**Product**
A magnetic crawler that carries an abrasive waterjet nozzle over steel tanks and pipes, for cold cutting.

**Who needs it**
- Builders of slurry pump sets fit it as the cutting end of their own systems.
- Their users cut up fuel tanks and pipelines where flame and sparks are banned.
- Volume: 200 a year.

**What it must do**
- Run on plate from 6 mm thick and on pipes from 200 mm across (wall 6 mm or more), in any attitude, overhead included. The hold is at least 1.5 times the load that tries to tip it off.
- Feed steadily at any speed from 25 to 500 mm/min. Move at 1,000 mm/min or more between cuts.
- Stay where it is when power fails.
- Cut beside its own track. The cut line shifts by at least 120 mm without moving the carriage.
- Keep the jet square to the steel, 5 mm off, on every size from the smallest pipe to flat plate.
- A stop on the carriage halts both travel and pump. Neither restarts by itself.

**Loads**
- Slurry at 500 bar through a 1 mm nozzle; 70 N of jet thrust.
- 5 kg of hanging hose.
- Travel drive: 12 N m at the wheels.

**What it connects to**
- Control box: 24 V DC, 10 A, through one four-core cord. Motor of 70 W. The pump's safety relay takes 0.1 A and is reset by hand.
- Hose: 24 mm outside, 24 degree cone end to DIN 3861, size 16 S, M24 x 1.5.

**Limits**
- 25 kg at most without hose and control box, so that one person can lift it.
- Once hose and cord are off, it is made ready for a 500 mm manhole without tools.
- IP65, in spray full of grit.

**Maker**
A small-batch machine shop that also works with castings. It has no permanent moulds or press tools, and one fitter builds each carriage with hand tools.

The designer's answer:

**What tips it and what it has to climb**

Two cases size this carriage. Overhead, the arm tries to tip it off the steel. On an upright wall, the drive lifts everything. With a carriage of 19 kg and 5 kg of hose, the wall asks 24 x 9.81 = 235 N. On wheels of 93 mm that is 10.9 N m, so the 12 N m in the brief leaves a little for rolling drag.

First, where the magnets go. A magnet block under the belly fails on the range of sizes: with axles 168 mm apart, the crown of a 200 mm pipe rises 26 mm above the line under the wheels, so a block that clears it hangs 26 mm off flat plate. I put the magnets in the wheels, where the gap never changes. Each of the four wheels is an N42 ring of 80 x 40 x 15 between two mild steel pole discs. The discs are knurled for grip and left soft, as poles must be. I estimate 750 N a wheel on 6 mm plate and 650 N on thin pipe, through knurl and paint. Steel dust on a tread would weaken that, so under each wheel's guard a 2 mm brass scraper is set 0.4 mm off the tread.

Overhead with the slide right out, the carriage tips about the far wheels' outer edge, 68 mm from the middle. The jet gives 70 N x 0.49 m = 34 N m, the hose 25 and the weight about 23, so 82 N m in all. On plate the wheels resist with 4 x 750 x 0.068 = 204 N m. On a 200 mm pipe they pull at an angle: 4 x 650 x 0.068 x 0.82 = 145 N m.

**One motor, two axles, no brake**

Driving one axle would halve the grip, and two motors would need matching. One lengthwise shaft with two worms drives both axles in step. A spur drive would waste less, but it needs a brake to hold on a wall. The single-start worms have a lead angle of 4.5 degrees, under the friction angle of 5.7 at a friction of 0.10, so they lock. The price is an efficiency of 44%.

Three gear pairs and the worms give 1,471:1. At 6,000 rpm the wheels turn at 4.08 rpm, or 1,190 mm/min. With 41% passed in all, 12 N m at the wheels takes 12 / (1,471 x 0.41) = 0.020 N m from a motor rated at 0.11. At 25 mm/min the motor turns at only 126 rpm, too slow to hold by voltage alone, so I buy it with an encoder of 16 pulses a turn and let the speed board hold the pulse rate.

The board also limits the current to 1.6 A, which gives (1.6 - 0.4) x 0.033 x 1,471 x 0.41 = 24 N m at the wheels. At 2.9 A it would be 50 N m, and a stall would take the cap on the thrust bearing to about 320 MPa, over the yield of 6061, and the worm shaft as high, close to the yield of C45. If one axle jams, one bronze worm wheel takes it all: 24 / 0.0255 = 941 N. At module 1.5 and 15 mm width, with everything on one tooth, that is 2.5 x 941 / (15 x 1.5) = 105 MPa, or 145 once run-in worms pass 61%, under the 260 or so at which drawn phosphor bronze yields. The worms are hardened 42CrMo4, polished.

The worm shaft hangs under an aluminium lid in three supports. The end bearings float, and a double-row bearing takes thrust both ways. One shim under the lid sets the backlash. The fast gears sit in a closed carrier on the same lid, so the grease stays away from the electrics whichever way up the carriage is.

**Keeping gritty water out**

A box bolted up from plates would have a seam at every edge. The housing is one sand casting in A356 with 5 mm walls, which forms the wheel wells and the grease trough as well. Sand moulds suit 200 a year and a shop without permanent ones. They ask for draft (1.5 degrees in the wells and pockets), a parting at axle height, and stock where faces are milled.

Three cast covers close the top over 3 mm EPDM foam. Steel rings stop the foam at 2 mm, so screw torque doesn't decide the squeeze. Each axle end has a sealed stainless bearing behind a flinger seal, and a lip seal on the trough. On the jet's side a 2 mm steel shield, backed with laminate, takes the spray. A port in the rear wall allows a leak test of every unit.

**Putting the jet where the cut is**

The arm has a cross slide, an upright that rises and turns, and a head that slides and tilts on the outer leg. A fixed rack would be stiffer, but it would not fold for the manhole. All settings are by hand, since none has to change during a cut.

The cross rod is 20 mm stainless steel with rack teeth, moved 140 mm by a knob and pinion. A bronze key in a vee groove stops it rolling. Fully out, it carries about 49 N m at the bracket's outer bush: 49,000 / 700 mm³ = 70 MPa with the groove cut.

The nozzle hangs 149 mm ahead of the carriage's middle, so on a pipe it must lean back to stay square. For a 5 mm gap the arm stands 190 mm above the wheel line on plate. On a 200 mm pipe it stands 175 mm above and the head tilts 31 degrees. The arm travels from 156 to 221 mm and the head tilts 45 degrees each way.

The head is 316 stainless, its nozzle holder and hose adapter duplex 1.4462, with M16 x 1.5 ports to ISO 6149 so that O-rings seal, not threads. Pressure on the 17.8 mm ring seat pushes with 12.4 kN, which is 103 MPa in the neck of the bored stud. The slurry's way is 6 mm. The jet leaves at about 316 m/s, so the slurry moves there at 316 / 36 = 9 m/s. The hose never enters the body. A wire grip hangs it from the arm, so its weight stays off the head.

**Wires, stop and assembly**

The stop button breaks the whole 24 V rail. Its second contact feeds the pump's relay through the cord's fourth core, so the coasting motor can't hold the relay in. The speed knob must return to zero before travel restarts, and the relay is reset by hand. The board's five leads have five different plugs.

The fitter starts with handles and rod bracket, mounts axles, wheels and scrapers, then lowers the lid with its complete worm shaft, then the gear carrier with its motor. Board, covers, shield and arm follow. Whether one fitter manages all this with hand tools, the magnet wheels above all, has to be tried on the first carriage. For service, the worm shaft and the fast gears lift out the same way, and a worn nozzle comes out by unscrewing its retainer.

**Check against the brief**

- Holding reserve of 1.5: 2.5 on plate and 1.8 on a 200 mm pipe by calculation, flat overhead. On an overhanging slope the height of carriage and hose adds to the tipping; the worst slope has to be worked out. The wheels' pull is still to be tested.
- Feed of 25 to 500 mm/min: to be tested under load. Moving speed: met, 1,190 mm/min.
- Drive of 12 N m: met; the motor gives 0.020 of its 0.11 N m.
- Holding without power: to be tested, under vibration and with run-in worms. If the friction halves to 0.05, the worms alone no longer lock. 12 N m then puts about 0.003 N m on the motor, against its own drag of 0.4 A x 0.033 = 0.013 N m.
- Shift of the cut line: met, 140 mm. It lies beside the track: 259 to 399 mm from the middle, where the wheels end at 68.
- Jet square at 5 mm: met on every size; the arm needs 174 to 190 mm of height and the head up to 31 degrees, all within their travel.
- Jet of 70 N and hose of 5 kg: the cross rod bears them, at 70 MPa against about 205 at yield. That the hand-tightened clamps keep the arm from slipping or turning isn't shown; their grip has to be worked out, then tried on a wall.
- 500 bar: to be tested, on every head. The head block sees 118 MPa, against about 205 at yield. But the rim of the nozzle holder's seal recess sees about 210 if the retainer doesn't back it, and the cone in the hose adapter comes near that. So both parts are duplex 1.4462, which yields at 450: 450 / 210 = 2.1.
- Stop for travel and pump: met by the wiring; the lock against restarting is to be tested with the control box.
- Supply, motor and hose end: met, at 24 V, 1.6 + 0.1 = 1.7 A of the 10, 70 W and 16 S.
- 25 kg: I budgeted 16.5 kg, and the pieces add up to about 18.7. Met either way; to be weighed.
- Manhole of 500 mm: met; with the arm turned forward and the slide in, it measures about 430 mm across corners. Taking the hose off needs spanners.
- IP65: to be tested.

Weak spots I accept, and two needs still missed:
- Below 159 mm of pipe I don't rate it overhead, and overhead it is always tethered.
- Missed: freeing a caught hand. There is no magnet release. Pulling it off by a handle would take an estimated 970 N, so it drives on and off over a plywood wedge. A caught hand can't wait for that, so hand-turned jack screws on both sides must lift any wheel off. Their places, thread and stroke have to be worked out for plate and for the smallest pipe, and then tried.
- The scrapers leave up to 0.4 mm of steel dust on the treads and can't reach into the knurl, so pull and grip must be measured with that much dust and the grooves packed.
- Missed: work where sparks are banned. The brushed motor and the switches aren't rated for explosive air, so a fuel tank must be proved free of vapour first. The housing must also be flushed with clean air before it gets power and then kept under pressure, with the supply cut outside if that drops. The air line, the flushing time and the pressure switch have to be worked out, and the whole needs an approval. The model that follows has neither this nor the jack screws, and both hold up its release.
- Holding its line on an upright wall needs a tread friction of about 0.18, still to be tried. If it slips it can fall, so it must be tethered there too.
- At a full stall, the cap on the thrust bearing reaches about 154 MPa if I ignore the clamping of its screws. With one axle jammed, the worm shaft also bends to about 154 MPa. Once the worms have run in to a friction of 0.05 and pass 61%, both see 154 x 61 / 44 = 213 MPa. A stall must still be tried before release, and from full speed, where the rotor's momentum adds to what the current gives. Whether 24 N m climbs the wedge has to be tried too.

design.py (build123d, millimetres) builds the pieces and their assembly, and ends with product, the parts list, where each made piece names the folder of its shop programs. Its other words: bodies: what moves as one, the first standing still; joins: how the copies of a body hold; joints: a tree, each at 0 in the pose drawn; after: joints that move first; holds_by: the pair that keeps a setting, or hand, or load; lifted: off the floor for this move; stops: copies that meet at the end of a range; couples: gears, screws, belts and cables; rolls: how it runs on the floor; cables: drawn only; order: each copy with the way it comes from, and how far; show: about six seconds of the product at work; comes_out: pulls right out; slack: loose by nature, but captive; along: threaded on before the wire is fixed; carries: the load of its use; yearly: how many are made in a year; spec: the ratings, loads, sizes and flows of such a product; turn: leaves its place by turning; drives: what moves each axis; tools: tool points with their payload; tolerances: datums, sizes and fits that matter, by piece. Part 1 of 4:

FILE: design.py
"""Magnetic crawler for abrasive waterjet cutting: x across, +y forward, z away from the work."""
from functools import cache
from math import acos, atan, atan2, cos, degrees, hypot, pi, radians, sin, sqrt, tan

from build123d import *


# ---------------------------------------------------------------- carriage
BODY_W, BODY_L, DECK_Z = 170, 250, 140
WHEEL_D, WHEELBASE = 93, 168
AXLE_Y, AXLE_Z = WHEELBASE / 2, WHEEL_D / 2  # the housing's mould parts at the axles' height
COVER_T, DECK_T, SEAM_GAP = 10, 5, 0.2
FOAM_T, GASKET_GAP, GASKET_R = 3, 2, 4.5  # closed-cell EPDM foam, squeezed by a third in a rebate of the rim; too soft to bow the covers
GASKET_STOP_D = 6.5  # steel rings in the gasket take the cover screws' load
PANEL_T, PANEL_SEAT_D, CONTROL_BUSH = 3.8, 28, 7  # the deck is faced from below for the controls' panel seals
COVER_Z = DECK_Z - COVER_T
RIM_Z, GASKET_Z = COVER_Z - SEAM_GAP, COVER_Z - GASKET_GAP
WALL, LEAN, POCKET_DRAFT = 5, 1.5, 1.5  # LEAN: the outer walls stand out so far at the parting
SLOPE = tan(radians(POCKET_DRAFT))
LOBE_Y, ARCH_Z = 87, 61
LOBE_R = BODY_L / 2 + LEAN - LOBE_Y
WELL_R, WELL_X, GUARD_X, GUARD_Z = 49, (30.5, 77.5), (24, 83), 44  # wheel wells
FLOOR_Z, CORNER_Z, PAD_Z = AXLE_Z + WELL_R + WALL, 92, 110  # floor of the gear room and its pads
TROUGH_W, TROUGH_R, TROUGH_Z = 49, 30.5, 44.5  # grease trough of the worm gears
WAIST_W, WAIST_Z = 39.5, 72  # the trough is narrower where its walls take the axles' seals
FLANGE_W, FLANGE_L, FLANGE_R, FLANGE_Z = 72, 239, 6, FLOOR_Z + 1  # milled seat of the trough's lid
TROUGH_SHIM_T, TROUGH_LID_T, TROUGH_SCREW_X, TROUGH_BOSS_Z = 0.5, 6, 30, 88.5  # the shim is picked to set the worms' backlash
DRAINS, BOTTOM_Z = [(0, y) for y in (LOBE_Y, -LOBE_Y)], AXLE_Z - LOBE_R  # M6 plugs under the worm wheels
SEAT_X, CORD_SEAT_Y = 85.5, -BODY_L / 2  # machined seats on the side walls and the rear wall
SEAT_STOCK, SEAT_R = 3, 7  # cast pads stand so far over the seats on the end walls, and run down to the parting
HUMP_R, HUMP_Z, HUMP_END = 44, 127, -59
SEAMS, HUMP_BLEND = (58.5, -40.5), 3
SEAM_LIP, SEAM_REBATE = 1.5, 1.9  # lips of the rim and the middle cover keep the spray off the foam
BRUSH_Y, BRUSH_X, BRUSH_R = 89, 49, 12
COVER_SCREW_X, COVER_SCREW_END, SEAM_SCREW = 77, 118, 7.5
COVER_SCREWS = [(x, y) for y in (COVER_SCREW_END, *(s + k * SEAM_SCREW for s in SEAMS for k in (1, -1)), -COVER_SCREW_END) for x in (-COVER_SCREW_X, COVER_SCREW_X)]
COVER_HOLE, COVER_SINK, LEDGE_X = 4.3, 4.5, 71  # close holes, counterbores, and the ledges under the screws
COVER_TAP = (12, 10)  # drilled, tapped
LABEL_Y, LABEL_L, LABEL_T, LABEL_ANGLE, LABEL_HOLE = 8, 89, 0.7, 55, 2.6  # stiff enough to be tumbled
LABEL_SCREWS = [(a, y) for a in (-48, 48) for y in (-39, 39)]  # degrees from the crown, and along it
LABEL_TAP = (3.8, 3.1)  # drilled, tapped: blind, so no water passes
LABEL_PAD_D, LABEL_PAD_H, LABEL_PAD_ANGLE = 6, 1.5, 30  # cast pads inside the hump keep metal under these holes
SPEED_AT, DIRECTION_AT, STOP_AT = (6, -85), (51, -85), (-58, -103)
HANDLE_D, HANDLE_SPAN, HANDLE_Z, HANDLE_R = 10, 110, 108, 12
HANDLE_SOCKET, HANDLE_BOSS, HANDLE_BOSS_X = 16, 16, 66.5  # blind sockets in bosses behind the wall
HANDLE_PLAY, HANDLE_SLOT = 0.1, 1.6  # the rear socket is so much longer than wide, for the scatter of the bent span; sealant fills it
HANDLE_SCREW_X, DOG_D, DOG_L = 73.5, 3.5, 2.5  # a dog-point screw in the wheel well's roof locks each leg
HANDLE_SCREWS = [(j * HANDLE_SCREW_X, k * HANDLE_SPAN / 2) for j in (-1, 1) for k in (1, -1)]
HANDLE_ROOT, HANDLE_RISE, HANDLE_LEG = 23, 20, 21  # straight, degrees upward, straight
SHIELD_T, BACKING_T, SHIELD_GAP = 2, 3, 5.5
SHIELD_LOBE_R, SHIELD_TOP, SHIELD_ARCH, SHIELD_CORNER = 39, 96, 60, 30
SHIELD_SCREWS = [(y, 77) for y in (-91, 0, 91)]
SHIELD_RIVETS = [(120, 59), (89.5, 15.5), (-89.5, 15.5), (-118, 89), (18, 87.5)]
CORD_AT, CORD_HOLE, CORD_PCD = (-55, 109), 20, 28  # the socket's hole and screws
CORD_RING_D, RING_ROOM = 23.2, 1.15  # recess of its O-ring, and the depth for a 1.5 cord
TEST_PORT_AT = (0, 119)  # a black M5 screw in the rear wall closes the port of the leak test

# ---------------------------------------------------------------- running gear
TIGHT, SLIP = 0.006, 0.04  # a bearing's seat over its bore (k5), and a hub's bore over that size (F7)
EASY, LEAD_IN = 0.01, 0.5  # a bearing's housing over its size (H7: the outer ring slides), and the chamfer at a seat's mouth
KEY_PLAY = 0.03  # a hub's keyway over its key (D10)
DOWEL_SLIP, DOWEL_ZONE = 4.02, 0.03  # a dowel is pressed into one piece and slides in this hole of the other; the position zone of both holes
AXLE_D, KEY_W, KEYWAY_DEPTH, KEYWAY_TO = 20, 6, 3.5, 12.8  # key DIN 6885 6 x 6
WHEEL_X, DISC_T, DISC_STEP, DISC_STEP_D = 33, 10, 1, 84
MAGNET_D, MAGNET_BORE, MAGNET_T = 80, 40, 15
WHEEL_W = 2 * DISC_T + MAGNET_T
SCRAPER_L, SCRAPER_W, SCRAPER_T, SCRAPER_GAP = 58, 7, 2, 0.4  # strips under the wheels' guards keep steel dust off the treads
SCRAPER_X, SCRAPER_Y = sum(GUARD_X) / 2, AXLE_Y + sqrt((WHEEL_D / 2) ** 2 - (AXLE_Z - GUARD_Z) ** 2) + SCRAPER_GAP
SCRAPER_HOLES = [(u, 3.7) for u in (-26.5, 26.5)]  # in the guards' corners, where the casting is thickest
SCRAPER_SCREWS = [(j * SCRAPER_X + u, k * (SCRAPER_Y + v)) for k in (1, -1) for j in (-1, 1) for u, v in SCRAPER_HOLES]
FLINGER_BORE, FLINGER_D, FLINGER_T = 30, 47, 4.5  # it turns with the wheel, and its lip runs on the axle cover's end
FLINGER_X = WHEEL_X + WHEEL_W
BEARING_X, BEARING_D, BEARING_W = FLINGER_X + 5, 37, 9
AXLE_L = 2 * (BEARING_X + BEARING_W) - 1  # short of the stack that its end screws clamp; the flinger sleeves are faced to leave 0.2 of float
AXLE_TAP = (13, 11)  # drilled, tapped
AXLE_KEYS = [(-WHEEL_X - WHEEL_W / 2, 32), (0, 22), (WHEEL_X + WHEEL_W / 2, 32)]  # middle, length
CAP_D, CAP_SPIGOT, CAP_T, CAP_FLATS = 70, 48, 4, 52
CAP_SCREWS = [(29 * cos(radians(a)), 29 * sin(radians(a))) for a in (35, 145, 215, 325)]
SEAL_D, SEAL_BORE, SEAL_T, SEAL_X, SEAL_CLEAR = 45, 35, 7, 20.5, 38
SEAL_FACE_D = 47.4  # the cast wall is faced, so that the seal's lead-in lies in metal
SLEEVE_RING_D = 31.2  # an O-ring against the worm wheel's hub shuts the keyway off from the grease
HUB_D, HUB_W, HUB_LIP = 39, 24, 3  # the lips sit on the seal sleeves, which hold the worm wheel in line while the axle goes in
END_WASHER_D, END_WASHER_T = 25, 3.5

# ---------------------------------------------------------------- gear train
BACKLASH, HELIX = 0.06, 15
MOTOR_PINION = dict(module=0.5, teeth=17, helix=HELIX)
FIRST_GEAR = dict(module=0.5, teeth=58, helix=-HELIX)
FIRST_PINION = dict(module=0.8, teeth=13, shift=0.4)
SECOND_GEAR = dict(module=0.8, teeth=43, shift=-0.4)
SECOND_PINION = dict(module=0.8, teeth=12, shift=0.4)
THIRD_GEAR = dict(module=0.8, teeth=46, shift=-0.4)
WORM_MODULE, WORM_CENTRES = 1.5, 35.04  # either worm wheel alone bears the drive's peak
WORM_D, WORM_LEAD, WORM_L, WORM_HUB, WORM_GAP = 19, pi * WORM_MODULE, 22, 8, 2.48  # WORM_GAP: the groove's width on the pitch line
WORM_WHEEL = dict(module=WORM_MODULE, teeth=34, helix=degrees(atan(WORM_MODULE / WORM_D)))
WORM_WHEEL_W, WORM_WHEEL_D, WRAP_W = 15, 56.5, 12  # it is throated and wraps the worm over WRAP_W, so the flanks bear along lines; the teeth run on straight beyond
FEED_PINION = dict(module=0.8, teeth=17)


def pitch_r(gear):
    return gear["module"] * gear["teeth"] / 2 / cos(radians(gear.get("helix", 0)))


def tip_d(gear):
    return 2 * (pitch_r(gear) + gear["module"] * (1 + gear.get("shift", 0)))


WORM_Z = AXLE_Z + WORM_CENTRES
SECOND_AT = (0, WORM_Z + pitch_r(THIRD_GEAR) + pitch_r(SECOND_PINION))
MOTOR_AT = (0, 136)
_up, _far, _near = MOTOR_AT[1] - SECOND_AT[1], pitch_r(SECOND_GEAR) + pitch_r(FIRST_PINION), pitch_r(FIRST_GEAR) + pitch_r(MOTOR_PINION)
_rise = (_up**2 + _far**2 - _near**2) / (2 * _up)
FIRST_AT = (-sqrt(_far**2 - _rise**2), SECOND_AT[1] + _rise)
MOTOR_Y, MOTOR_D, MOTOR_L, MOTOR_SPIGOT = 2, 54, 110, 18
SENSOR_D, SENSOR_L, SENSOR_PULSES = 40, 8, 16  # the cap of the motor's speed sensor, within its length
MOTOR_SCREWS = [(MOTOR_AT[0] + 19 * cos(radians(a)), MOTOR_AT[1] + 19 * sin(radians(a))) for a in (135, 315)]
# Places along the gear train count rearward from the motor's face.
CARRIER_T, CARRIER_L, LID_T, END_PLAY = 10, 42, 10, 0.15
TROUGH_LID_Z = FLANGE_Z + TROUGH_SHIM_T
CARRIER_Z = TROUGH_LID_Z + TROUGH_LID_T  # the carrier stands on the trough's lid, and closes its window
CARRIER_W, CARRIER_H, DOME_R, DOME_WALL, SHAFT_LOBE_R, LOBE_STEP = 90, 20, 35.5, 3.5, 11, 2.5
CHEEK_MID, FOOT_SCREWS, FOOT_DOWEL, FOOT_SINK = 40, (6, 23), 14.5, 1
LID_SCREW_Z, LID_DOWEL_Z = CARRIER_Z + 5.5, CARRIER_Z + 14.5
MOTOR_PINION_SPAN, FIRST_GEAR_SPAN, FIRST_PINION_SPAN = (11, 18.5), (11.5, 17.5), (23, 32)
SECOND_GEAR_SPAN, SECOND_PINION_SPAN, THIRD_GEAR_SPAN = (24, 31.5), (31.5, 41), (33, 40.5)
PINION_HUB, PINION_HUB_D, PINION_BORE = 7, 7.4, 4
GEAR_HUB, GEAR_HUB_D, GEAR_BORE, JOURNAL_D, JOURNAL_L = 5.5, 13, 8, 6.008, 5  # 6 m5, in bearings with the larger clearance C3
GEAR_SEAT, SHAFT_SEAT_D = GEAR_BORE - 0.02, 15 + EASY
WORM_SHAFT_D, WORM_HUB_D, THIRD_HUB = 10, 15, 8
WORM_SHAFT_SEAT, WORM_SHAFT_BAND = WORM_SHAFT_D + 0.004, 0.003  # 10 k5: its middle, and the band each way
# Three supports hang the worm shaft from the trough's lid: its ends float, and a double-row bearing takes the thrust both ways.
SUPPORT_W, SUPPORT_X, SUPPORT_TOP, DOWEL_L, DOWEL_PROUD = 45, 17.5, TROUGH_LID_Z - WORM_Z, 12, 5.5
SUPPORT_Y, SUPPORT_T, SUPPORT_R, SUPPORT_BEARING = AXLE_Y + WORM_L / 2 + WORM_HUB, 10, 14, (22, 6)
THRUST_Y, THRUST_L, THRUST_R, THRUST_BEARING, THRUST_CLEAR = 32, 26, 18.5, (30, 14), 24
THRUST_CAP_T, THRUST_CAP_SCREWS, THRUST_COLLAR_L = 4, [(-19, 0), (19, 0)], 8
THRUST_SHIM_T, COLLAR_SHIM, SUPPORT_SHIM = 0.5, (10.1, 16), (22, 29.9)  # rings of DIN 988, picked to take up the end play of the bearing's inner and outer ring
THRUST_SEAT = (THRUST_BEARING[0], THRUST_BEARING[1] + THRUST_SHIM_T)
SUPPORT_HOLES = ([(x, SUPPORT_T / 2) for x in (-SUPPORT_X, SUPPORT_X)], [(x, SUPPORT_T / 2) for x in (-9, 9)])  # screws, dowels
THRUST_HOLES = ([(x, y) for y in (6, THRUST_L - 6) for x in (-SUPPORT_X, SUPPORT_X)], [(x, THRUST_L / 2) for x in (-12, 12)])
SUPPORT_SCREWS, SUPPORT_DOWELS = ([(x, k * (SUPPORT_Y + y)) for k in (1, -1) for x, y in ends] + [(x, THRUST_Y + y) for x, y in middle] for ends, middle in zip(SUPPORT_HOLES, THRUST_HOLES))
THRUST_COLLAR_YS = (THRUST_Y - THRUST_COLLAR_L, THRUST_Y + THRUST_SEAT[1])
WORM_BEARING_Y = SUPPORT_Y + (SUPPORT_T - SUPPORT_BEARING[1]) / 2
WORM_SHAFT_L = 2 * (WORM_BEARING_Y + SUPPORT_BEARING[1] + 0.5)
WORM_PIN_Y = SUPPORT_Y - WORM_HUB / 2
THIRD_PIN_Y = MOTOR_Y - THIRD_GEAR_SPAN[1] - THIRD_HUB / 2
THRUST_SCREW_YS, TROUGH_SCREW_END = (28, 55), 112  # the lid's screws stand close about the thrust support
TROUGH_SCREWS = [(k * TROUGH_SCREW_X, y) for y in (TROUGH_SCREW_END, *THRUST_SCREW_YS[::-1], -THRUST_SCREW_YS[1], -TROUGH_SCREW_END) for k in (-1, 1)]
TROUGH_DOWELS = [(k * TROUGH_SCREW_X, sum(THRUST_SCREW_YS) / 2) for k in (-1, 1)]
CARRIER_SCREWS = [(x, MOTOR_Y - s) for x in (-CHEEK_MID, CHEEK_MID) for s in FOOT_SCREWS]
CARRIER_DOWELS = [(x, MOTOR_Y - FOOT_DOWEL) for x in (-CHEEK_MID, CHEEK_MID)]

# ---------------------------------------------------------------- electrics
BOARD_AT, BOARD_Z = (51, 55), 107.5  # it lifts straight out between the motor's brush cap and the handle's boss
BOARD_W, BOARD_ENDS, BOARD_T, BOARD_R = 28, (-51, 61), 1.6, 2
PAD_CUTTER, VH_PLUG, XH_PLUG, XH3_PLUG = 13, (7.9, 8.5, 16.5), (7.4, 5.8, 9.8), (9.9, 5.8, 9.8)  # the plugs' sizes as mated
MICRO_FIT_PLUG, NV_PLUG = (7.2, 8.8, 17.6), (8.5, 10, 16.5)
BOARD_POST_D = 7  # the cast posts stay clear of the solder joints and vias under the board
BOARD_HOLES = [(u, v) for u in (-8.5, 8.5) for v in (-47, 47)]
BOARD_SCREWS = [(BOARD_AT[0] + u, BOARD_AT[1] + v) for u, v in BOARD_HOLES]
HEADERS = {"J1": (9, -38), "J2": (0.4, -38), "J3": (-9.1, -38), "J4": (-6, 57.3), "J5": (5.5, 57.3)}  # supply, stop button, motor, speed knob, encoder
# Count, pitch, hole, and the way the pins count: JST VH, Molex Micro-Fit 3.0, JST NV and twice JST XH, so that no lead fits another's header.
HEADER_PINS = {"J1": (2, 3.96, 1.7, 0), "J2": (2, 3, 1.02, -90), "J3": (2, 5, 1.7, 90), "J4": (2, 2.5, 1, 0), "J5": (3, 2.5, 0.95, 0)}
MICRO_FIT_PEGS, PEG_HOLE = [(k * 3, -2.44) for k in (1, -1)], 1.02  # from the middle of its pins
EARTH_AT = (-60, -76)

# ---------------------------------------------------------------- arm
ROD_D, ROD_PLAY, ROD_Y, ROD_Z, ROD_END = 20, 0.04, 149, 122, 65  # 20 H8/f7
FEED_X, FEED_IN, FEED_OUT = -55, 60, 80  # the pinion's place, and the travel from the drawn setting
RACK_LINE = ROD_D / 2 - FEED_PINION["module"]
RACK_PITCH = pi * FEED_PINION["module"]
RACK_GAPS = range(-26, 35)  # counted from the pinion; they face forward
FEED_Y = RACK_LINE + pitch_r(FEED_PINION)
GROOVE_ANGLE, GROOVE_FLOOR = 60, 6  # vee groove under the rod
GUIDE_X, GUIDE_D, GUIDE_BOSS, GUIDE_Z, GUIDE_PLAY = -57, 10, 20, (-26, -10.8, -7.2), 0.005  # a wedge key that a screw sets up in it: foot, shoulder, ridge
BRACKET_D, BRACKET_X, NOSE_L, WEB_X, WEB_Z = 30, (-96, -25), 12, (-80, -33), (-18, 7)
BOSS_D, BOSS_Z, CHAMBER_D, CHAMBER_FLOOR, BUSH_L, BUSH_HEX = 25, 16, 17, -8, 5.5, 3  # the pinion's chamber and bush
ROD_BUSH_D, ROD_BUSH_L, ROD_BUSH_XS = 22, 15, (-88, -40)  # plastic bushes at both ends of the bore
APRON_Z, APRON_T = -36, 7  # the foot runs on below the web, where its screws can be reached from the front
BRACKET_SCREWS, BRACKET_PAD_Y = [(GUIDE_X + k * 16, -28) for k in (-1, 1)], 106  # into a pad behind the front wall
BRACKET_DOWELS = [(x, -13) for x in (-66, -38)]  # they carry the arm's moment
CONE_D, CONE_L, CONE_ANGLE, CONE_PROUD = 24.5, 5.5, 20, 4  # cone of the rod's lock, steep enough to let go
COLLAR_D, COLLAR_T, COLLAR_WALL = 48, 14, 2.5
LEVER_D, LEVER_L, LEVER_ANGLE = 8, 30, 28
LEVER_SEAT, LEVER_SEAT_D, LEVER_STUD, LEVER_SLOT = COLLAR_D / 2 - 0.5, 9, 8, (1.5, 1.5)  # spot face, M6 stud, and the driver's slot
FEED_KNOB_Z, FEED_KNOB_H, FEED_KNOB_D, FEED_KNOB_T, FEED_STEM_D, FEED_LOBES = 19.5, 33, 48, 11, 18, 8
FEED_PIN_Z, FEED_SHAFT_TOP, FEED_JOURNAL = 27, 36, 7.95
SOCKET_X, TUBE_D, SOCKET_Z, LUG_TO = -223, 28, (-20, 12), 20
SOCKET_LUG, SPIGOT_D, SPIGOT_L = 25, 15, 13  # the rod's spigot is bonded and pinned in the socket
ARM_Z, ARM_SWING, OUTRIGGER, ARM_D = 183, -3.7, 149, ROD_D - 0.06
STAND_OFF = (-27, 38)  # the arm's travel from the drawn setting; a washer under the upright ends it
UPRIGHT = ARM_Z - ROD_Z - SOCKET_Z[0] + STAND_OFF[1]
ARM_THREAD, ARM_WASHER = 23, 3  # M16 under the nuts, and the washer that keeps the eye on
SLEEVE_AT, SLEEVE_L, SLEEVE_LUG, HEAD_TILT, HEAD_TURN = 96, 36, 22, -12.5, 17
RELIEF_D, RELIEF_AT = 19.6, 1.2  # opposite its screw a clamp's bore is relieved, and wedges the rod as a vee of 26 degrees
KNOB_D, KNOB_T, KNOB_NECK, KNOB_THREAD = 48, 8, 14, 13  # neck and M8 screw under the disc
SOCKET_KNOB_L, SLEEVE_KNOB_L = 37, 28
EYE_AT, EYE_HANG, ROPE_D, ROPE_LAY, EYE_R, SWAGE = 142, 217, 8, 55, 16.5, (32, 68)
GRIP_WIRES, GRIP_PITCH, GRIP_WIRE_D = 5, 90, 2.2  # wires of each hand

# ---------------------------------------------------------------- cutting head; places count down from the sleeve's axis
PORT_D, PORT_PITCH, PORT_DEPTH, PORT_THREAD, STUD_L = 16, 1.5, 16, 13.5, 12.5  # studs and ports of ISO 6149-2, M16 x 1.5
RING_D, RING_L, RING_TAPER, RING_EDGE = 17.8, 2.4, 15, 0.2  # the standard's tapered seat of the O-ring
NECK_D, NECK_L = 13.8, 2.6
HEX_AF, PLUG_H, BLOCK, INLET_FACE = 30, 17.5, (28, 32, 50), 18
HANGER_L, HEAD_SHIM_T = 12, 0.5  # the plug's M12 stud, and the shim that is picked to aim the inlet
BLOCK_AT = SLEEVE_LUG + HEAD_SHIM_T + PLUG_H
WAY_D, HOLDER_D, HOLDER_L, HOLDER_AF = 6, 21, 33, 19  # the slurry's way and the spanner flats
HOLDER_AT, RETAINER_GAP = BLOCK_AT + BLOCK[2] + HOLDER_L, 0.5  # the retainer stays off the shoulder, and so clamps the nozzle
RETAINER_AT = HOLDER_AT + RETAINER_GAP
RETAINER_D, RETAINER_L, RETAINER_AF, NOZZLE_SEAT, NOZZLE_HEAD = 25, 60, 22, 21, STUD_L - RETAINER_GAP  # the nozzle's seat
NOZZLE_RING = (11, 1.55)  # recess of the O-ring on the nozzle's head
ADAPTER_HEX, ADAPTER_L, UNION_D = 21.5, 38, 24  # hose end DIN 3861, 16 S: M24 x 1.5 with a 24 degree cone
SEAT_D, SEAT_BORE, SEAT_L, SEAT_TAPER = 18.3, 16.2, 8.5, 2 * tan(radians(12))  # the cone ends in a bore of 16 B11, which goes on to the stop
NIPPLE_D, NIPPLE_L, NIPPLE_GROOVE = 16, 7, (13.7, 1.8, 4.4)  # nose of the DKOS end, and its O-ring's groove: floor, from, to
NUT_AT, NUT_D, NUT_L, NUT_AF, NUT_DEPTH = 45, 38, 23, 34, 18
FERRULE_AT, FERRULE_D, FERRULE_L, HOSE_D = 85, 27, 48, 24
CRIMP_DIES, CRIMP_RIDGE = 8, (1.2, 0.4)  # ridges that the dies leave on the ferrule: width, height

LOW = (Align.CENTER, Align.CENTER, Align.MIN)
HIGH = (Align.CENTER, Align.CENTER, Align.MAX)
CUT = Mode.SUBTRACT


# ================================================================ sketches
def corners(*points):
    """A turned outline from (diameter, z) corners; a third number breaks that corner."""
    out = []
    for k, (d, z, *edge) in enumerate(points):
        if not edge:
            out.append((d, z))
            continue
        for other in (points[k - 1], points[k + 1]):
            run = hypot((other[0] - d) / 2, other[1] - z)
            out.append((d + (other[0] - d) * edge[0] / run, z + (other[1] - z) * edge[0] / run))
    return out


def half_section(*outlines):
    """The sketch to revolve about Z."""
    points = [(d / 2, z) for outline in outlines for d, z in outline]
    points = [p for k, p in enumerate(points) if p != points[k - 1]]
    return Plane.XZ * Face(Wire.make_polygon(points))


def bore_through(d, z0, z1, edge=0.3):
    return [(d + 2 * edge, z0), (d, z0 + edge), (d, z1 - edge), (d + 2 * edge, z1)]


def gear_outline(module, teeth, shift=0, helix=0):
    """Involute teeth of 20 degrees, one of them on +X."""
    r = pitch_r(dict(module=module, teeth=teeth, helix=helix))
    pressure = atan(tan(radians(20)) / cos(radians(helix)))
    base, tip, root = r * cos(pressure), r + module * (1 + shift), r - module * (1.25 - shift)
    involute = lambda a: tan(a) - a
    half = lambda q: (pi / 2 + 2 * shift * tan(radians(20))) / teeth - BACKLASH / 2 / r + involute(pressure) - involute(acos(min(base / q, 1)))
    foot = max(base, root)
    edges = []
    for k in range(teeth):
        spot = lambda q, side, n=k: Vector(q * cos(2 * pi * n / teeth + side * half(q)), q * sin(2 * pi * n / teeth + side * half(q)))
        if foot > root:
            edges += [Edge.make_line(spot(root, -1), spot(foot, -1)), Edge.make_line(spot(foot, 1), spot(root, 1))]
        edges += [Edge.make_three_point_arc(spot(foot, side), spot((foot + tip) / 2, side), spot(tip, side)) for side in (-1, 1)]
        edges += [Edge.make_line(spot(tip, -1), spot(tip, 1)), Edge.make_line(spot(root, 1), spot(root, -1, k + 1))]
    return Face(Wire(edges))


def toothed(gear, z0, z1):
    """The toothed part of a gear; in its middle plane a tooth lies on +X."""
    twist = degrees((z1 - z0) * tan(radians(gear.get("helix", 0))) / pitch_r(gear))
    outline = Pos(0, 0, z0) * Rot(0, 0, -twist / 2) * gear_outline(**gear)
    if twist:
        return Solid.extrude_linear_with_rotation(outline, (0, 0, z0), (0, 0, z1 - z0), twist)
    return Solid.extrude(outline, (0, 0, z1 - z0))


def arched(lobe_y, lobe_z, lobe_r, apex, top):
    """Two lobes joined by an arch, closed through the corners in top, front to rear."""
    rise = apex + lobe_r - lobe_z
    arch_r = (lobe_y**2 + rise**2) / (2 * rise) - lobe_r
    share = lobe_r / (lobe_r + arch_r)
    meet = (lobe_y * (1 - share), lobe_z + (apex - arch_r - lobe_z) * share)
    with BuildSketch() as sketch:
        with BuildLine():
            Polyline((lobe_y + lobe_r, lobe_z), *top, (-lobe_y - lobe_r, lobe_z))
            for k in (1, -1):
                ThreePointArc((k * (lobe_y + lobe_r), lobe_z), (k * lobe_y, lobe_z - lobe_r), (k * meet[0], meet[1]))
            ThreePointArc(meet, (0, apex), (-meet[0], meet[1]))
        make_face()
    return sketch.sketch


def well_side(r, bottom, flare):
    """A wheel well from the side: round over both axles, and drafted below them."""
    with BuildSketch() as sketch:
        with BuildLine():
            Polyline((AXLE_Y + r, AXLE_Z), (AXLE_Y + r + flare, bottom), (-AXLE_Y - r - flare, bottom), (-AXLE_Y - r, AXLE_Z))
            for k in (1, -1):
                RadiusArc((k * (AXLE_Y + r), AXLE_Z), (k * AXLE_Y, AXLE_Z + r), -k * r)
            Line((AXLE_Y, AXLE_Z + r), (-AXLE_Y, AXLE_Z + r))
        make_face()
    return sketch.sketch


def drafted(x0, x1, z, to, draft):
    """The corners of a band from x0 to x1 at height z, which narrows by the draft toward height to."""
    lean = abs(to - z) * tan(radians(draft))
    return [(x0, z), (x1, z), (x1 - lean, to), (x0 + lean, to)]


def both_ways(side, front):
    """The solid that has one outline from the side and another from the front."""
    with BuildPart() as solid:
        extrude(Plane.YZ * side, BODY_W, both=True)
        extrude(Plane.XZ * Face(Wire.make_polygon(front)), BODY_L, both=True, mode=Mode.INTERSECT)
    return solid.part


@cache
def room_plan(inset=0):
    """The opening of the gear room, with ledges for the cover screws and the handles."""
    ledge = BODY_W - 2 * (LEDGE_X - inset)
    with BuildSketch() as sketch:
        Rectangle(BODY_W - 2 * (WALL + inset), BODY_L - 2 * (WALL + inset))
        with Locations(*[(j * BODY_W / 2, k * BODY_L / 2) for j in (1, -1) for k in (1, -1)]):
            Rectangle(ledge, 2 * (BODY_L / 2 - COVER_SCREW_END + 7 + inset), mode=CUT)
        for y0, y1 in ((SEAMS[0] - 14, SEAMS[0] + 14), (-HANDLE_SPAN / 2 - 9, SEAMS[1] + 14)):
            with Locations(*[(j * BODY_W / 2, (y0 + y1) / 2) for j in (1, -1)]):
                Rectangle(ledge, y1 - y0 + 2 * inset, mode=CUT)
        fillet(sketch.vertices(), 4)
    return sketch.sketch


def room(mouth, floor, past=0):
    """The drafted room from its mouth to its floor; it runs so far past the mouth."""
    way = 1 if mouth > floor else -1
    plans = [Pos(0, 0, mouth + way * past) * room_plan(-past * SLOPE), Pos(0, 0, floor) * room_plan(abs(mouth - floor) * SLOPE)]
    return Solid.make_loft([plan.face().outer_wire() for plan in plans], ruled=True)


def bore_at(plane, spots, d, depth, tap=None, thread=0, flat=False, edge=0):
    """Drilled holes that go down from a plane; a tapped length is drawn at its major diameter, and edge is a lead-in."""
    mouth = [(tap, 0), (tap, -thread), (d, -thread)] if tap else [(d + 2 * edge, 0), (d, -edge)]
    section = half_section([(0, 0), *mouth, (d, -depth), (0, -depth - (0 if flat else 0.3 * d))])
    hole = Solid.revolve(section, 360, Axis.Z)
    return [plane * Pos(x, y) * hole for x, y in spots]


def side_plane(side, x):
    """Looks at the right (1) or left (-1) wall from outside."""
    return Plane((side * x, 0, 0), (0, side, 0), (side, 0, 0))


# ================================================================ housing and covers
# Seats on the end walls: front (1) or rear (-1), middle, width, lower edge. They run out at the rim
END_SEATS = {
    "rod bracket": (1, sum(WEB_X) / 2, WEB_X[1] - WEB_X[0] + 6, ROD_Z + APRON_Z - 2.5),
    "cord socket": (-1, CORD_AT[0], 42, CORD_AT[1] - 20),
    "test port": (-1, TEST_PORT_AT[0], 22, TEST_PORT_AT[1] - 9),
}


@cache
def end_seat(name):
    """The faced patch, in the plane of its wall."""
    end, x, width, z = END_SEATS[name]
    with BuildSketch(Plane.XZ.offset(-end * BODY_L / 2)) as sketch:
        with Locations((x, z)):
            RectangleRounded(width, RIM_Z + 10 - z, SEAT_R, align=(Align.CENTER, Align.MIN))
    return sketch.sketch


@cache
def rim_outline(inset):
    with BuildSketch() as sketch:
        RectangleRounded(BODY_W - 2 * inset, BODY_L - 2 * inset, GASKET_R)
    return sketch.sketch


@cache
def housing_skin(stock=0):
    """The housing's outside as one solid: the lobed box, the guards over the wheels, and the pads on the end walls."""
    x, y, top, inset = BODY_W / 2, BODY_L / 2, RIM_Z + stock, stock * LEAN / (RIM_Z - AXLE_Z)
    shell = both_ways(
        arched(LOBE_Y, AXLE_Z, LOBE_R, ARCH_Z, [(y - inset, top), (inset - y, top)]),
        [(x - inset, top), (inset - x, top), (-x - LEAN, AXLE_Z), (-x - LEAN / 2, 0), (x + LEAN / 2, 0), (x + LEAN, AXLE_Z)],
    )
    over, under = drafted(*GUARD_X, AXLE_Z, RIM_Z, POCKET_DRAFT), drafted(*GUARD_X, AXLE_Z, 0, POCKET_DRAFT)
    with BuildSketch() as ends:
        add(well_side(WELL_R + WALL, GUARD_Z, -0.2))
        Rectangle(2 * LOBE_Y, 2 * RIM_Z, mode=CUT)  # the arch stays clear of small pipes
    guard = both_ways(ends.sketch, [over[0], under[3], under[2], *over[1:]])
    with BuildPart() as skin:
        add([shell, guard, guard.mirror(Plane.YZ)])
        with BuildSketch(Plane.XY.offset(AXLE_Z)):
            for end, middle, width, _ in END_SEATS.values():
                with Locations((middle, end * y)):
                    RectangleRounded(width - 1, 2 * (SEAT_STOCK + (RIM_Z - AXLE_Z) * SLOPE), 3)
        extrude(amount=top - AXLE_Z, taper=POCKET_DRAFT)
    return skin.part


@cache
def wheel_wells():
    """Bosses for the screws of the trough's lid hang from their roofs."""
    well = both_ways(well_side(WELL_R, 0, AXLE_Z * SLOPE), drafted(*WELL_X, AXLE_Z + WELL_R + 1, -1, -POCKET_DRAFT))
    with BuildPart() as part:
        add(well.fillet(3, [e for e in well.edges() if e.center().Z > 1 and e.bounding_box().size.X < 5]))
        with BuildSketch(Plane.XY.offset(TROUGH_BOSS_Z)):
            SlotCenterPoint(TROUGH_DOWELS[1], (TROUGH_SCREW_X, THRUST_SCREW_YS[1]), 9)
            with Locations((TROUGH_SCREW_X, -THRUST_SCREW_YS[1])):
                Circle(4.5)
        extrude(amount=FLOOR_Z - TROUGH_BOSS_Z, taper=-POCKET_DRAFT, mode=CUT)
    return [part.part, part.part.mirror(Plane.YZ)]


@cache
def grease_trough():
    top = FLANGE_Z + 5
    reach = lambda z: AXLE_Y + TROUGH_R + (z - TROUGH_Z) * SLOPE
    side = arched(AXLE_Y, TROUGH_Z, TROUGH_R, ARCH_Z + WALL + 0.5, [(reach(top), top), (-reach(top), top)])
    narrow = both_ways(side, drafted(-WAIST_W / 2, WAIST_W / 2, WAIST_Z + 1, 0, POCKET_DRAFT))
    wide = both_ways(side, drafted(-TROUGH_W / 2, TROUGH_W / 2, FLANGE_Z, WAIST_Z, POCKET_DRAFT)[2:] + drafted(-TROUGH_W / 2, TROUGH_W / 2, FLANGE_Z, top, -POCKET_DRAFT)[:1:-1])
    with BuildPart() as trough:
        for part, below in ((narrow, WAIST_Z), (wide, FLANGE_Z)):
            add(part.fillet(3, [e for e in part.edges() if e.center().Z < below and e.bounding_box().size.X < 5]))
    return trough.part


@cache
def housing_casting(stock=0):
    """The housing before machining, with so much stock on its rim, flange and pads."""
    with BuildSketch(Plane.XY.offset(FLOOR_Z)) as ribs:
        Rectangle(FLANGE_W - 1, BODY_L)
        with Locations((0, BRACKET_PAD_Y)):
            Rectangle(BODY_W / 2, BODY_L / 2 - BRACKET_PAD_Y, align=(Align.MAX, Align.MIN))
    with BuildSketch(Plane.XY.offset(FLANGE_Z + stock)) as flange:
        RectangleRounded(FLANGE_W - 0.6, FLANGE_L - 0.2, FLANGE_R)
    with BuildSketch(Plane.XY.offset(PAD_Z + stock)) as posts:
        with Locations(*BOARD_SCREWS):
            Circle(BOARD_POST_D / 2)
        with Locations(EARTH_AT):
            Circle(4.5)
    with BuildSketch(Plane.XY.offset(HANDLE_Z + HANDLE_BOSS / 2)) as bosses:
        with GridLocations(2 * HANDLE_BOSS_X + 10, HANDLE_SPAN, 2, 2):
            RectangleRounded(10, HANDLE_BOSS, 3)
    with BuildPart() as hollow:
        add(room(RIM_Z, CORNER_Z, stock + 1))
        extrude(Plane.YZ * well_side(WELL_R + WALL, 0, 0), BODY_W, both=True, mode=CUT)
        for pads in (ribs.sketch, flange.sketch, posts.sketch, bosses.sketch):
            extrude(pads, CORNER_Z - 1 - pads.bounding_box().max.Z, taper=-POCKET_DRAFT, mode=CUT)
        add(grease_trough())
    with BuildPart() as casting:
        add(housing_skin(stock))
        add([*wheel_wells(), hollow.part], mode=CUT)
    return casting.part


def handle_slot(side, lead_in=0):
    """The socket of a handle's rear leg, just outside the right (1) or left (-1) wall."""
    with BuildSketch(side_plane(side, BODY_W / 2 + 1)) as sketch:
        with Locations((-side * HANDLE_SPAN / 2, HANDLE_Z)):
            SlotCenterToCenter(HANDLE_SLOT, HANDLE_D + HANDLE_PLAY + 2 * lead_in)
    return sketch.sketch


def make_housing():
    slots = [(handle_slot(side), handle_slot(side, LEAD_IN + 1)) for side in (1, -1)]
    with BuildPart() as part:
        add(housing_casting())
        with BuildSketch(Plane.XY.offset(FLANGE_Z)):
            RectangleRounded(FLANGE_W, FLANGE_L, FLANGE_R)
        extrude(amount=RIM_Z - FLANGE_Z, mode=CUT)
        rim, flange, pads = (Plane.XY.offset(z) for z in (GASKET_Z, FLANGE_Z, PAD_Z))
        extrude(rim * rim_outline(SEAM_LIP), GASKET_GAP, mode=CUT)
        holes = bore_at(rim, COVER_SCREWS, 3.3, COVER_TAP[0], 4, COVER_TAP[1])
        holes += bore_at(flange, TROUGH_SCREWS, 3.3, 10, 4, 8.7) + bore_at(flange, TROUGH_DOWELS, 4, 8)
        holes += bore_at(Plane.XY.offset(BOTTOM_Z + 9), DRAINS, 6, 10, flat=True)
        holes += bore_at(pads, BOARD_SCREWS, PAD_CUTTER, PAD_Z - BOARD_Z, flat=True)
        holes += bore_at(Plane.XY.offset(BOARD_Z), BOARD_SCREWS, 2.5, 7, 3, 6) + bore_at(pads, [EARTH_AT], 2.5, 9, 3, 7.5)
        holes += bore_at(Plane.XY.offset(HANDLE_Z), HANDLE_SCREWS, 5, HANDLE_Z - AXLE_Z - WELL_R + 3, flat=True)
        holes += bore_at(Plane.YX.offset(-GUARD_Z), [p[::-1] for p in SCRAPER_SCREWS], 2.5, 9, 3, 7.5)
        for side in (1, -1):
            wall, seal, axles = side_plane(side, SEAT_X), side_plane(side, SEAL_X + SEAL_T), [(y, AXLE_Z) for y in (-AXLE_Y, AXLE_Y)]
            holes += bore_at(wall.offset(3), axles, CAP_D + 1, 3, flat=True)
            holes += bore_at(wall, axles, CAP_SPIGOT, 12, flat=True, edge=LEAD_IN)
            holes += bore_at(seal.offset(5), axles, SEAL_FACE_D, 5, flat=True) + bore_at(seal, axles, SEAL_D, SEAL_T, flat=True, edge=LEAD_IN)
            holes += bore_at(seal, axles, SEAL_CLEAR, SEAL_T + 4, flat=True)
            holes += bore_at(wall, [(y + u, z + v) for y, z in axles for u, v in CAP_SCREWS], 4, 10, flat=True)
            holes += bore_at(side_plane(side, BODY_W / 2 + 1), [(side * HANDLE_SPAN / 2, HANDLE_Z)], HANDLE_D + HANDLE_PLAY, HANDLE_SOCKET + 1, flat=True, edge=LEAD_IN + 1)
        for slot, mouth in slots:
            extrude(slot, -HANDLE_SOCKET - 1, mode=CUT)
            extrude(mouth, -LEAD_IN - 1, taper=45, mode=CUT)
        studs = [(-y, z) for y, z in SHIELD_SCREWS]
        holes += bore_at(side_plane(-1, SEAT_X + 3), studs, 10, 3, flat=True) + bore_at(side_plane(-1, SEAT_X), studs, 5, 11, flat=True)
        rear = Plane.XZ.offset(-CORD_SEAT_Y)
        holes += bore_at(rear, [CORD_AT], CORD_HOLE, 8, flat=True) + bore_at(rear, [TEST_PORT_AT], 5, 8, flat=True)
        holes += bore_at(rear, [CORD_AT], CORD_RING_D, RING_ROOM, flat=True) + bore_at(rear, cord_screws(), 3, 8, flat=True)
        front = Plane((0, BODY_L / 2, ROD_Z), (-1, 0, 0), (0, 1, 0))
        holes += bore_at(front, [(-x, z) for x, z in BRACKET_SCREWS], 5, 14, 6, 12.5) + bore_at(front, [(-x, z) for x, z in BRACKET_DOWELS], 4, 7, flat=True)
        holes += [Solid.extrude(end_seat(name).face(), (0, end * 2 * SEAT_STOCK, 0)) for name, (end, *_) in END_SEATS.items()]
        add(holes, mode=CUT)
    return part.part


def cord_screws():
    return [(CORD_AT[0] + CORD_PCD / 2 * cos(radians(a)), CORD_AT[1] + CORD_PCD / 2 * sin(radians(a))) for a in (90, 210, 330)]


def barrel(r, y0, y1, z):
    """The round of the hump between two drafted ends, from the height z up."""
    with BuildPart() as part:
        with BuildSketch(Plane.XZ):
            with Locations((0, HUMP_Z)):
                Circle(r)
        extrude(amount=BODY_L, both=True)
        extrude(Plane.YZ * Face(Wire.make_polygon(drafted(y0, y1, z, DECK_Z + 40, POCKET_DRAFT))), BODY_W, both=True, mode=Mode.INTERSECT)
        fillet([e for e in part.edges() if e.center().Z > DECK_Z and e.bounding_box().size.Y < 5], 2.5)
    return part.part


@cache
def deck_skin():
    """The outside of the three covers as one solid."""
    hump = barrel(HUMP_R, HUMP_END, BODY_L / 2 - 1, DECK_Z - 3)
    with BuildPart() as blended:
        add(hump)
        with Locations((0, 0, DECK_Z)):
            Box(2 * BODY_W, 2 * BODY_L, DECK_T, align=HIGH)
        fillet(blended.faces().filter_by(Plane.XY).sort_by(Axis.Z)[-1].inner_wires()[0].edges(), HUMP_BLEND)
        with Locations((0, 0, DECK_Z - 1)):
            Box(BODY_W - 2 * WALL, BODY_L - 3, HUMP_R, align=LOW, mode=Mode.INTERSECT)
    with BuildPart() as deck:
        with BuildSketch(Plane.XY.offset(COVER_Z)):
            RectangleRounded(BODY_W, BODY_L, 2.5)
        extrude(amount=COVER_T, taper=POCKET_DRAFT)
        fillet(deck.edges().group_by(Axis.Z)[-1], 1.2)
        add([hump, blended.part])
        with Locations((0, BRUSH_Y, DECK_Z - 2)):  # bulges over the motor's brush caps
            add(brush_bulge(BRUSH_X, BRUSH_R))
    return deck.part


@cache
def deck_hollow(past=1):
    tray = room(COVER_Z, DECK_Z - DECK_T, past)
    with BuildPart() as hollow:
        add(tray.fillet(2, tray.edges().group_by(Axis.Z)[-1]))
        add(barrel(HUMP_R - DECK_T, HUMP_END + DECK_T, BODY_L / 2 - 6, COVER_Z + 1))
        with Locations((0, BRUSH_Y, DECK_Z - DECK_T - 1)):
            add(brush_bulge(BRUSH_X - 6, BRUSH_R - 3))
    return hollow.part


def brush_bulge(x, r):
    with BuildPart() as part:
        with BuildSketch() as sketch:
            Polygon((-x, 0), (x, 0), (x - 1, r), (1 - x, r), align=None)
            fillet(sketch.vertices().group_by(Axis.Y)[-1], 2)
        revolve(axis=Axis.X, revolution_arc=180)
    return part.part


FRONT_SPAN = (SEAMS[0] + SEAM_GAP / 2, BODY_L / 2 + 1)
MIDDLE_SPAN = (SEAMS[1] + SEAM_GAP / 2, SEAMS[0] - SEAM_GAP / 2)
REAR_SPAN = (-BODY_L / 2 - 1, SEAMS[1] - SEAM_GAP / 2)
CONTROL_HOLES = [(SPEED_AT, 9.2), (DIRECTION_AT, 9.2), (STOP_AT, 10.2)]

def cover_screws(span):
    return [(x, y) for x, y in COVER_SCREWS if span[0] < y < span[1]]


def cover(span):
    with BuildPart() as part:
        add(deck_skin())
        add(deck_hollow(), mode=CUT)
        with Locations((0, sum(span) / 2, DECK_Z)):
            Box(2 * BODY_W, span[1] - span[0], 100, mode=Mode.INTERSECT)
        with Locations(*[(x, y, DECK_Z) for x, y in cover_screws(span)]):
            CounterBoreHole(COVER_HOLE / 2, 8 / 2, COVER_SINK)
    return part.part


def label_places():
    """Where the rating plate's screws stand, z pointing out of the hump."""
    return [Pos(0, LABEL_Y + y, HUMP_Z) * Rot(0, a, 0) * Pos(0, 0, HUMP_R) for a, y in LABEL_SCREWS]


def label_pads():
    """Low cones on the inside of the hump, flat enough to leave the core box; their feet lie 1 inside the wall."""
    top, foot = -DECK_T - LABEL_PAD_H, 1 - DECK_T
    section = half_section([(0, top), (LABEL_PAD_D, top), (LABEL_PAD_D + 2 * (foot - top) / tan(radians(LABEL_PAD_ANGLE)), foot), (0, foot)])
    return [place * Solid.revolve(section, 360, Axis.Z) for place in label_places()]


def make_front_cover():
    return cover(FRONT_SPAN)


@cache
def seam_outline(inset):
    """The covers' section, so far inside their skin; x and y are the carriage's x and z, and it runs out below the rim."""
    with BuildSketch() as sketch:
        with Locations((0, HUMP_Z)):
            Circle(HUMP_R - inset)
        with Locations((0, DECK_Z - inset)):
            RectangleRounded(BODY_W - 2 * inset, COVER_T + 4, 4.5, align=(Align.CENTER, Align.MAX))
        with Locations((0, DECK_Z - inset - COVER_T - 4)):
            Rectangle(BODY_W, HUMP_R, align=(Align.CENTER, Align.MAX), mode=CUT)
    return sketch.sketch


def make_middle_cover():
    with BuildPart() as part:
        add([cover(MIDDLE_SPAN), *label_pads()])
        for y in MIDDLE_SPAN:
            extrude(Plane.XZ.offset(-y) * seam_outline(SEAM_LIP), SEAM_REBATE, both=True, mode=CUT)
        for place in label_places():
            add(bore_at(Plane(place), [(0, 0)], 1.6, LABEL_TAP[0], 2, LABEL_TAP[1]), mode=CUT)
    return part.part


def make_rear_cover():
    with BuildPart() as part:
        add(cover(REAR_SPAN))
        for (x, y), d in CONTROL_HOLES:
            with Locations((x, y, DECK_Z)):
                Hole(d / 2)
        with Locations(*[(x, y, DECK_Z - PANEL_T) for x, y in (SPEED_AT, DIRECTION_AT)]):
            Cylinder(PANEL_SEAT_D / 2, DECK_T, align=HIGH, mode=CUT)
    return part.part


def make_cover_gasket():
    """One unbroken frame, with adhesive on the side that lies in the rebate."""
    with BuildPart() as part:
        with BuildSketch():
            add(rim_outline(SEAM_LIP + 0.1))
            add(room_plan(), mode=CUT)
            with Locations(*COVER_SCREWS):
                Circle(GASKET_STOP_D / 2 + 0.15, mode=CUT)
        extrude(amount=FOAM_T)
    return part.part


GASKET_STOP = [(COVER_HOLE, 0), (GASKET_STOP_D, 0), (GASKET_STOP_D, GASKET_GAP), (COVER_HOLE, GASKET_GAP)]


def make_gasket_stop():
    with BuildPart() as part:
        revolve(half_section(GASKET_STOP))
    return part.part


def make_seam_gasket():
    """The end cover is pushed against it by hand, and squeezes it by 30 %; its feet, flush with the rim, press on the cover gasket."""
    with BuildPart() as part:
        with BuildSketch():
            add(seam_outline(SEAM_LIP + 0.1))
            with Locations((0, HUMP_Z)):
                Circle(HUMP_R - DECK_T, mode=CUT)
            with Locations((0, COVER_Z)):
                Rectangle(2 * LEDGE_X, 2 * (COVER_T - DECK_T), mode=CUT)
            with Locations((0, COVER_Z)):
                Rectangle(BODY_W, HUMP_R, align=(Align.CENTER, Align.MAX), mode=CUT)
        extrude(amount=FOAM_T)
    return part.part


def make_rating_plate():
    with BuildPart() as part:
        with BuildSketch(Plane.XZ):
            Circle(HUMP_R + LABEL_T)
            Circle(HUMP_R, mode=CUT)
            reach = 2 * HUMP_R
            Polygon((0, 0), (reach * tan(radians(LABEL_ANGLE)), reach), (-reach * tan(radians(LABEL_ANGLE)), reach), align=None, mode=Mode.INTERSECT)
        extrude(amount=LABEL_L / 2, both=True)
        with Locations(*[Pos(0, y, 0) * Rot(0, a, 0) * Pos(0, 0, HUMP_R) for a, y in LABEL_SCREWS]):
            Cylinder(LABEL_HOLE / 2, 4, mode=CUT)
    return part.part


def shield(thickness):
    edge = LOBE_Y + SHIELD_LOBE_R
    top = [(edge, SHIELD_TOP - SHIELD_CORNER), (edge - SHIELD_CORNER, SHIELD_TOP), (-edge, SHIELD_TOP)]
    outline = arched(LOBE_Y, AXLE_Z, SHIELD_LOBE_R, SHIELD_ARCH, top)
    with BuildPart() as part:
        with BuildSketch() as sketch:
            add(outline)
            fillet([v for v in sketch.vertices() if v.Y > SHIELD_ARCH + 1], 2)
            with Locations(*SHIELD_SCREWS):
                Circle(5.5 / 2, mode=CUT)
            with Locations(*SHIELD_RIVETS):
                Circle(3.1 / 2, mode=CUT)
        extrude(amount=thickness)
    return part.part


def make_shield():
    return shield(SHIELD_T)


def make_shield_backing():
    return shield(BACKING_T)


SPACER = corners((5.3, 0), (8, 0, 0.2), (8, SHIELD_GAP, 0.2), (5.3, SHIELD_GAP))


def make_shield_spacer():
    with BuildPart() as part:
        revolve(half_section(SPACER))
    return part.part


def make_handle():
    """Solid cold-drawn bar, 350 MPa proof at least; its legs leave the wall along +X, then rise."""
    rise, y = radians(HANDLE_RISE), HANDLE_SPAN / 2
    knee = HANDLE_ROOT + HANDLE_R * tan(rise / 2)
    leg = HANDLE_R * tan(rise / 2) + HANDLE_LEG + HANDLE_R
    x, z = knee + leg * cos(rise), leg * sin(rise)
    with BuildPart() as part:
        with BuildLine() as path:
            FilletPolyline((-HANDLE_SOCKET, -y, 0), (knee, -y, 0), (x, -y, z), (x, y, z), (knee, y, 0), (-HANDLE_SOCKET, y, 0), radius=HANDLE_R)
        with BuildSketch(Plane.YZ.offset(-HANDLE_SOCKET)):
            with Locations((-y, 0)):
                Circle(HANDLE_D / 2)
        sweep(path=path.line)
        add(bore_at(Plane.YX.offset(HANDLE_D / 2), [(k * y, HANDLE_SCREW_X - BODY_W / 2) for k in (1, -1)], DOG_D + 0.1, DOG_L + 0.5), mode=CUT)
    return part.part


# ================================================================ running gear
def keyway(length):
    return Pos(KEYWAY_TO / 2, 0, 0) * Box(KEYWAY_TO, KEY_W + KEY_PLAY, 2 * length, mode=Mode.PRIVATE)


AXLE = corners((0, -AXLE_L / 2), (AXLE_D + TIGHT, -AXLE_L / 2, 0.8), (AXLE_D + TIGHT, AXLE_L / 2, 0.8), (0, AXLE_L / 2))


def make_axle():
    with BuildPart() as part:
        revolve(half_section(AXLE))
        with BuildSketch(Plane.YZ.offset(AXLE_D / 2 - KEYWAY_DEPTH)):
            for middle, length in AXLE_KEYS:
                with Locations((0, middle)):
                    SlotOverall(length, KEY_W, rotation=90)
        extrude(amount=KEY_W, mode=CUT)
        for end in (Plane.XY, Plane.YX):
            add(bore_at(end.offset(AXLE_L / 2), [(0, 0)], 4.2, AXLE_TAP[0], 5, AXLE_TAP[1]), mode=CUT)
    return part.part


def make_key(length):
    with BuildPart() as part:
        with BuildSketch(Plane.YZ):
            SlotOverall(length, KEY_W, rotation=90)
        extrude(amount=KEY_W)
    return part.part


# z = 0 lies on the magnet; the step outside it centres the guard ring.
POLE_DISC = corners((AXLE_D + 1, 0), (DISC_STEP_D, 0, 0.3), (DISC_STEP_D, DISC_STEP), (WHEEL_D, DISC_STEP, 0.5), (WHEEL_D, DISC_T, 0.8), (AXLE_D + 1, DISC_T))
POLE_BORE = bore_through(AXLE_D + SLIP, 0, DISC_T, 0.5)


def make_pole_disc():
    """Its tread has a diamond knurl, DIN 82 RGE 0.8, which bites through water and paint along and across the track."""
    with BuildPart() as part:
        revolve(half_section(POLE_DISC, POLE_BORE[::-1]))
        add(keyway(DISC_T), mode=CUT)
    return part.part


GUARD_L, GUARD_D = MAGNET_T + 2 * DISC_STEP - 0.1, WHEEL_D - 3
GUARD_RING = corners((DISC_STEP_D + 0.1, -GUARD_L / 2), (GUARD_D, -GUARD_L / 2, 0.3), (GUARD_D, GUARD_L / 2, 0.3), (DISC_STEP_D + 0.1, GUARD_L / 2))
GUARD_BORE = corners((DISC_STEP_D + 0.1, -GUARD_L / 2), (DISC_STEP_D + 0.1, 0.2 - MAGNET_T / 2), (MAGNET_D + 0.2, 0.2 - MAGNET_T / 2, 0.5),
                     (MAGNET_D + 0.2, MAGNET_T / 2 - 0.2, 0.5), (DISC_STEP_D + 0.1, MAGNET_T / 2 - 0.2), (DISC_STEP_D + 0.1, GUARD_L / 2))


def make_guard_ring():
    with BuildPart() as part:
        revolve(half_section(GUARD_RING, GUARD_BORE[::-1]))
    return part.part


def make_wheel_scraper():
    """Its slots let a feeler set the gap to the tread; y = 0 is the scraping edge."""
    with BuildPart() as part:
        with BuildSketch():
            Rectangle(SCRAPER_L, SCRAPER_W, align=(Align.CENTER, Align.MIN))
            with Locations(*SCRAPER_HOLES):
                SlotCenterToCenter(0.6, 3.4, rotation=90, mode=CUT)
        extrude(amount=SCRAPER_T)
    return part.part


SEAL_SLEEVE_L = WHEEL_X - HUB_W / 2
SEAL_SLEEVE = [(SEAL_BORE - 1.2, 0), (SEAL_BORE, 1.5), (SEAL_BORE, SEAL_SLEEVE_L - 1.5), (SEAL_BORE - 1.2, SEAL_SLEEVE_L)]
SEAL_SLEEVE_BORE = [(SLEEVE_RING_D, 0), (SLEEVE_RING_D, RING_ROOM), *bore_through(AXLE_D + SLIP, RING_ROOM, SEAL_SLEEVE_L, 0.5)]


def make_seal_sleeve():
    """Ground and hard-chromed for the lip; it isn't magnetic, and draws no steel dust there."""
    with BuildPart() as part:
        revolve(half_section(SEAL_SLEEVE, SEAL_SLEEVE_BORE[::-1]))
        add(keyway(SEAL_SLEEVE_L), mode=CUT)
    return part.part


FLINGER_SLEEVE_L = BEARING_X - FLINGER_X
FLINGER_SLEEVE = corners((AXLE_D + 1, 0), (FLINGER_BORE, 0, 0.3), (FLINGER_BORE, FLINGER_T, 0.3), (END_WASHER_D, FLINGER_T), (END_WASHER_D, FLINGER_SLEEVE_L), (AXLE_D + 1, FLINGER_SLEEVE_L))
FLINGER_SLEEVE_BORE = bore_through(AXLE_D + SLIP, 0, FLINGER_SLEEVE_L, 0.5)


def make_flinger_sleeve():
    with BuildPart() as part:
        revolve(half_section(FLINGER_SLEEVE, FLINGER_SLEEVE_BORE[::-1]))
    return part.part


def wheel_blank(gear, span, hub_d, z0, z1):
    """The turned outside of a gear whose hub runs from z0 to z1."""
    below = [(hub_d - 0.6, z0), (hub_d, z0 + 0.3), (hub_d, span[0])] if z0 < span[0] else []
    above = [(hub_d, span[1]), (hub_d, z1 - 0.3), (hub_d - 0.6, z1)] if z1 > span[1] else []
    return [*below, (tip_d(gear), span[0]), (tip_d(gear), span[1]), *above]


def cut_gear(gear, span, hub_d, z0, z1, bore, pin=None):
    """A gear with its hub, bore and cross pin hole (diameter, z)."""
    teeth = toothed(gear, *span)
    with BuildPart() as part:
        revolve(half_section([(0, z0), *[(min(d, hub_d), z) for d, z in wheel_blank(gear, span, hub_d, z0, z1)], (0, z1)]))
        add(teeth)
        revolve(half_section([(0, z0), *bore_through(bore, z0, z1), (0, z1)]), mode=CUT)
        if pin:
            with Locations((0, 0, pin[1])):
                Cylinder(pin[0] / 2, hub_d + 2, rotation=(0, 90, 0), mode=CUT)
    return part.part


GEARS = {  # teeth, their span, hub diameter, from, to, bore, cross pin
    "Motor pinion": (MOTOR_PINION, MOTOR_PINION_SPAN, PINION_HUB_D, MOTOR_PINION_SPAN[0] - PINION_HUB, MOTOR_PINION_SPAN[1], PINION_BORE, (1.5, MOTOR_PINION_SPAN[0] - PINION_HUB / 2)),
    "First gear": (FIRST_GEAR, FIRST_GEAR_SPAN, GEAR_HUB_D, FIRST_GEAR_SPAN[0], FIRST_GEAR_SPAN[1] + GEAR_HUB, GEAR_BORE, (2, FIRST_GEAR_SPAN[1] + GEAR_HUB / 2)),
    "Second gear": (SECOND_GEAR, SECOND_GEAR_SPAN, GEAR_HUB_D, SECOND_GEAR_SPAN[0] - GEAR_HUB, SECOND_GEAR_SPAN[1], GEAR_BORE, (2, SECOND_GEAR_SPAN[0] - GEAR_HUB / 2)),
    "Third gear": (THIRD_GEAR, THIRD_GEAR_SPAN, WORM_HUB_D, THIRD_GEAR_SPAN[0], THIRD_GEAR_SPAN[1] + THIRD_HUB, WORM_SHAFT_D + SLIP, (3, THIRD_GEAR_SPAN[1] + THIRD_HUB / 2)),
}


def make_motor_pinion():
    return cut_gear(*GEARS["Motor pinion"])


def make_first_gear():
    return cut_gear(*GEARS["First gear"])


def make_second_gear():
    return cut_gear(*GEARS["Second gear"])


def make_third_gear():
    return cut_gear(*GEARS["Third gear"])


THROAT_R, HOB_R = 15, WORM_D / 2 + 1.25 * WORM_WHEEL["module"]
THROAT_AT = WORM_CENTRES - WORM_D / 2 + WORM_MODULE + THROAT_R
HUB_END = HUB_W / 2 + HUB_LIP
WORM_WHEEL_SIDE = corners((SEAL_BORE + 1.1, HUB_END), (HUB_D, HUB_END, 0.3), (HUB_D, WORM_WHEEL_W / 2), (WORM_WHEEL_D, WORM_WHEEL_W / 2))
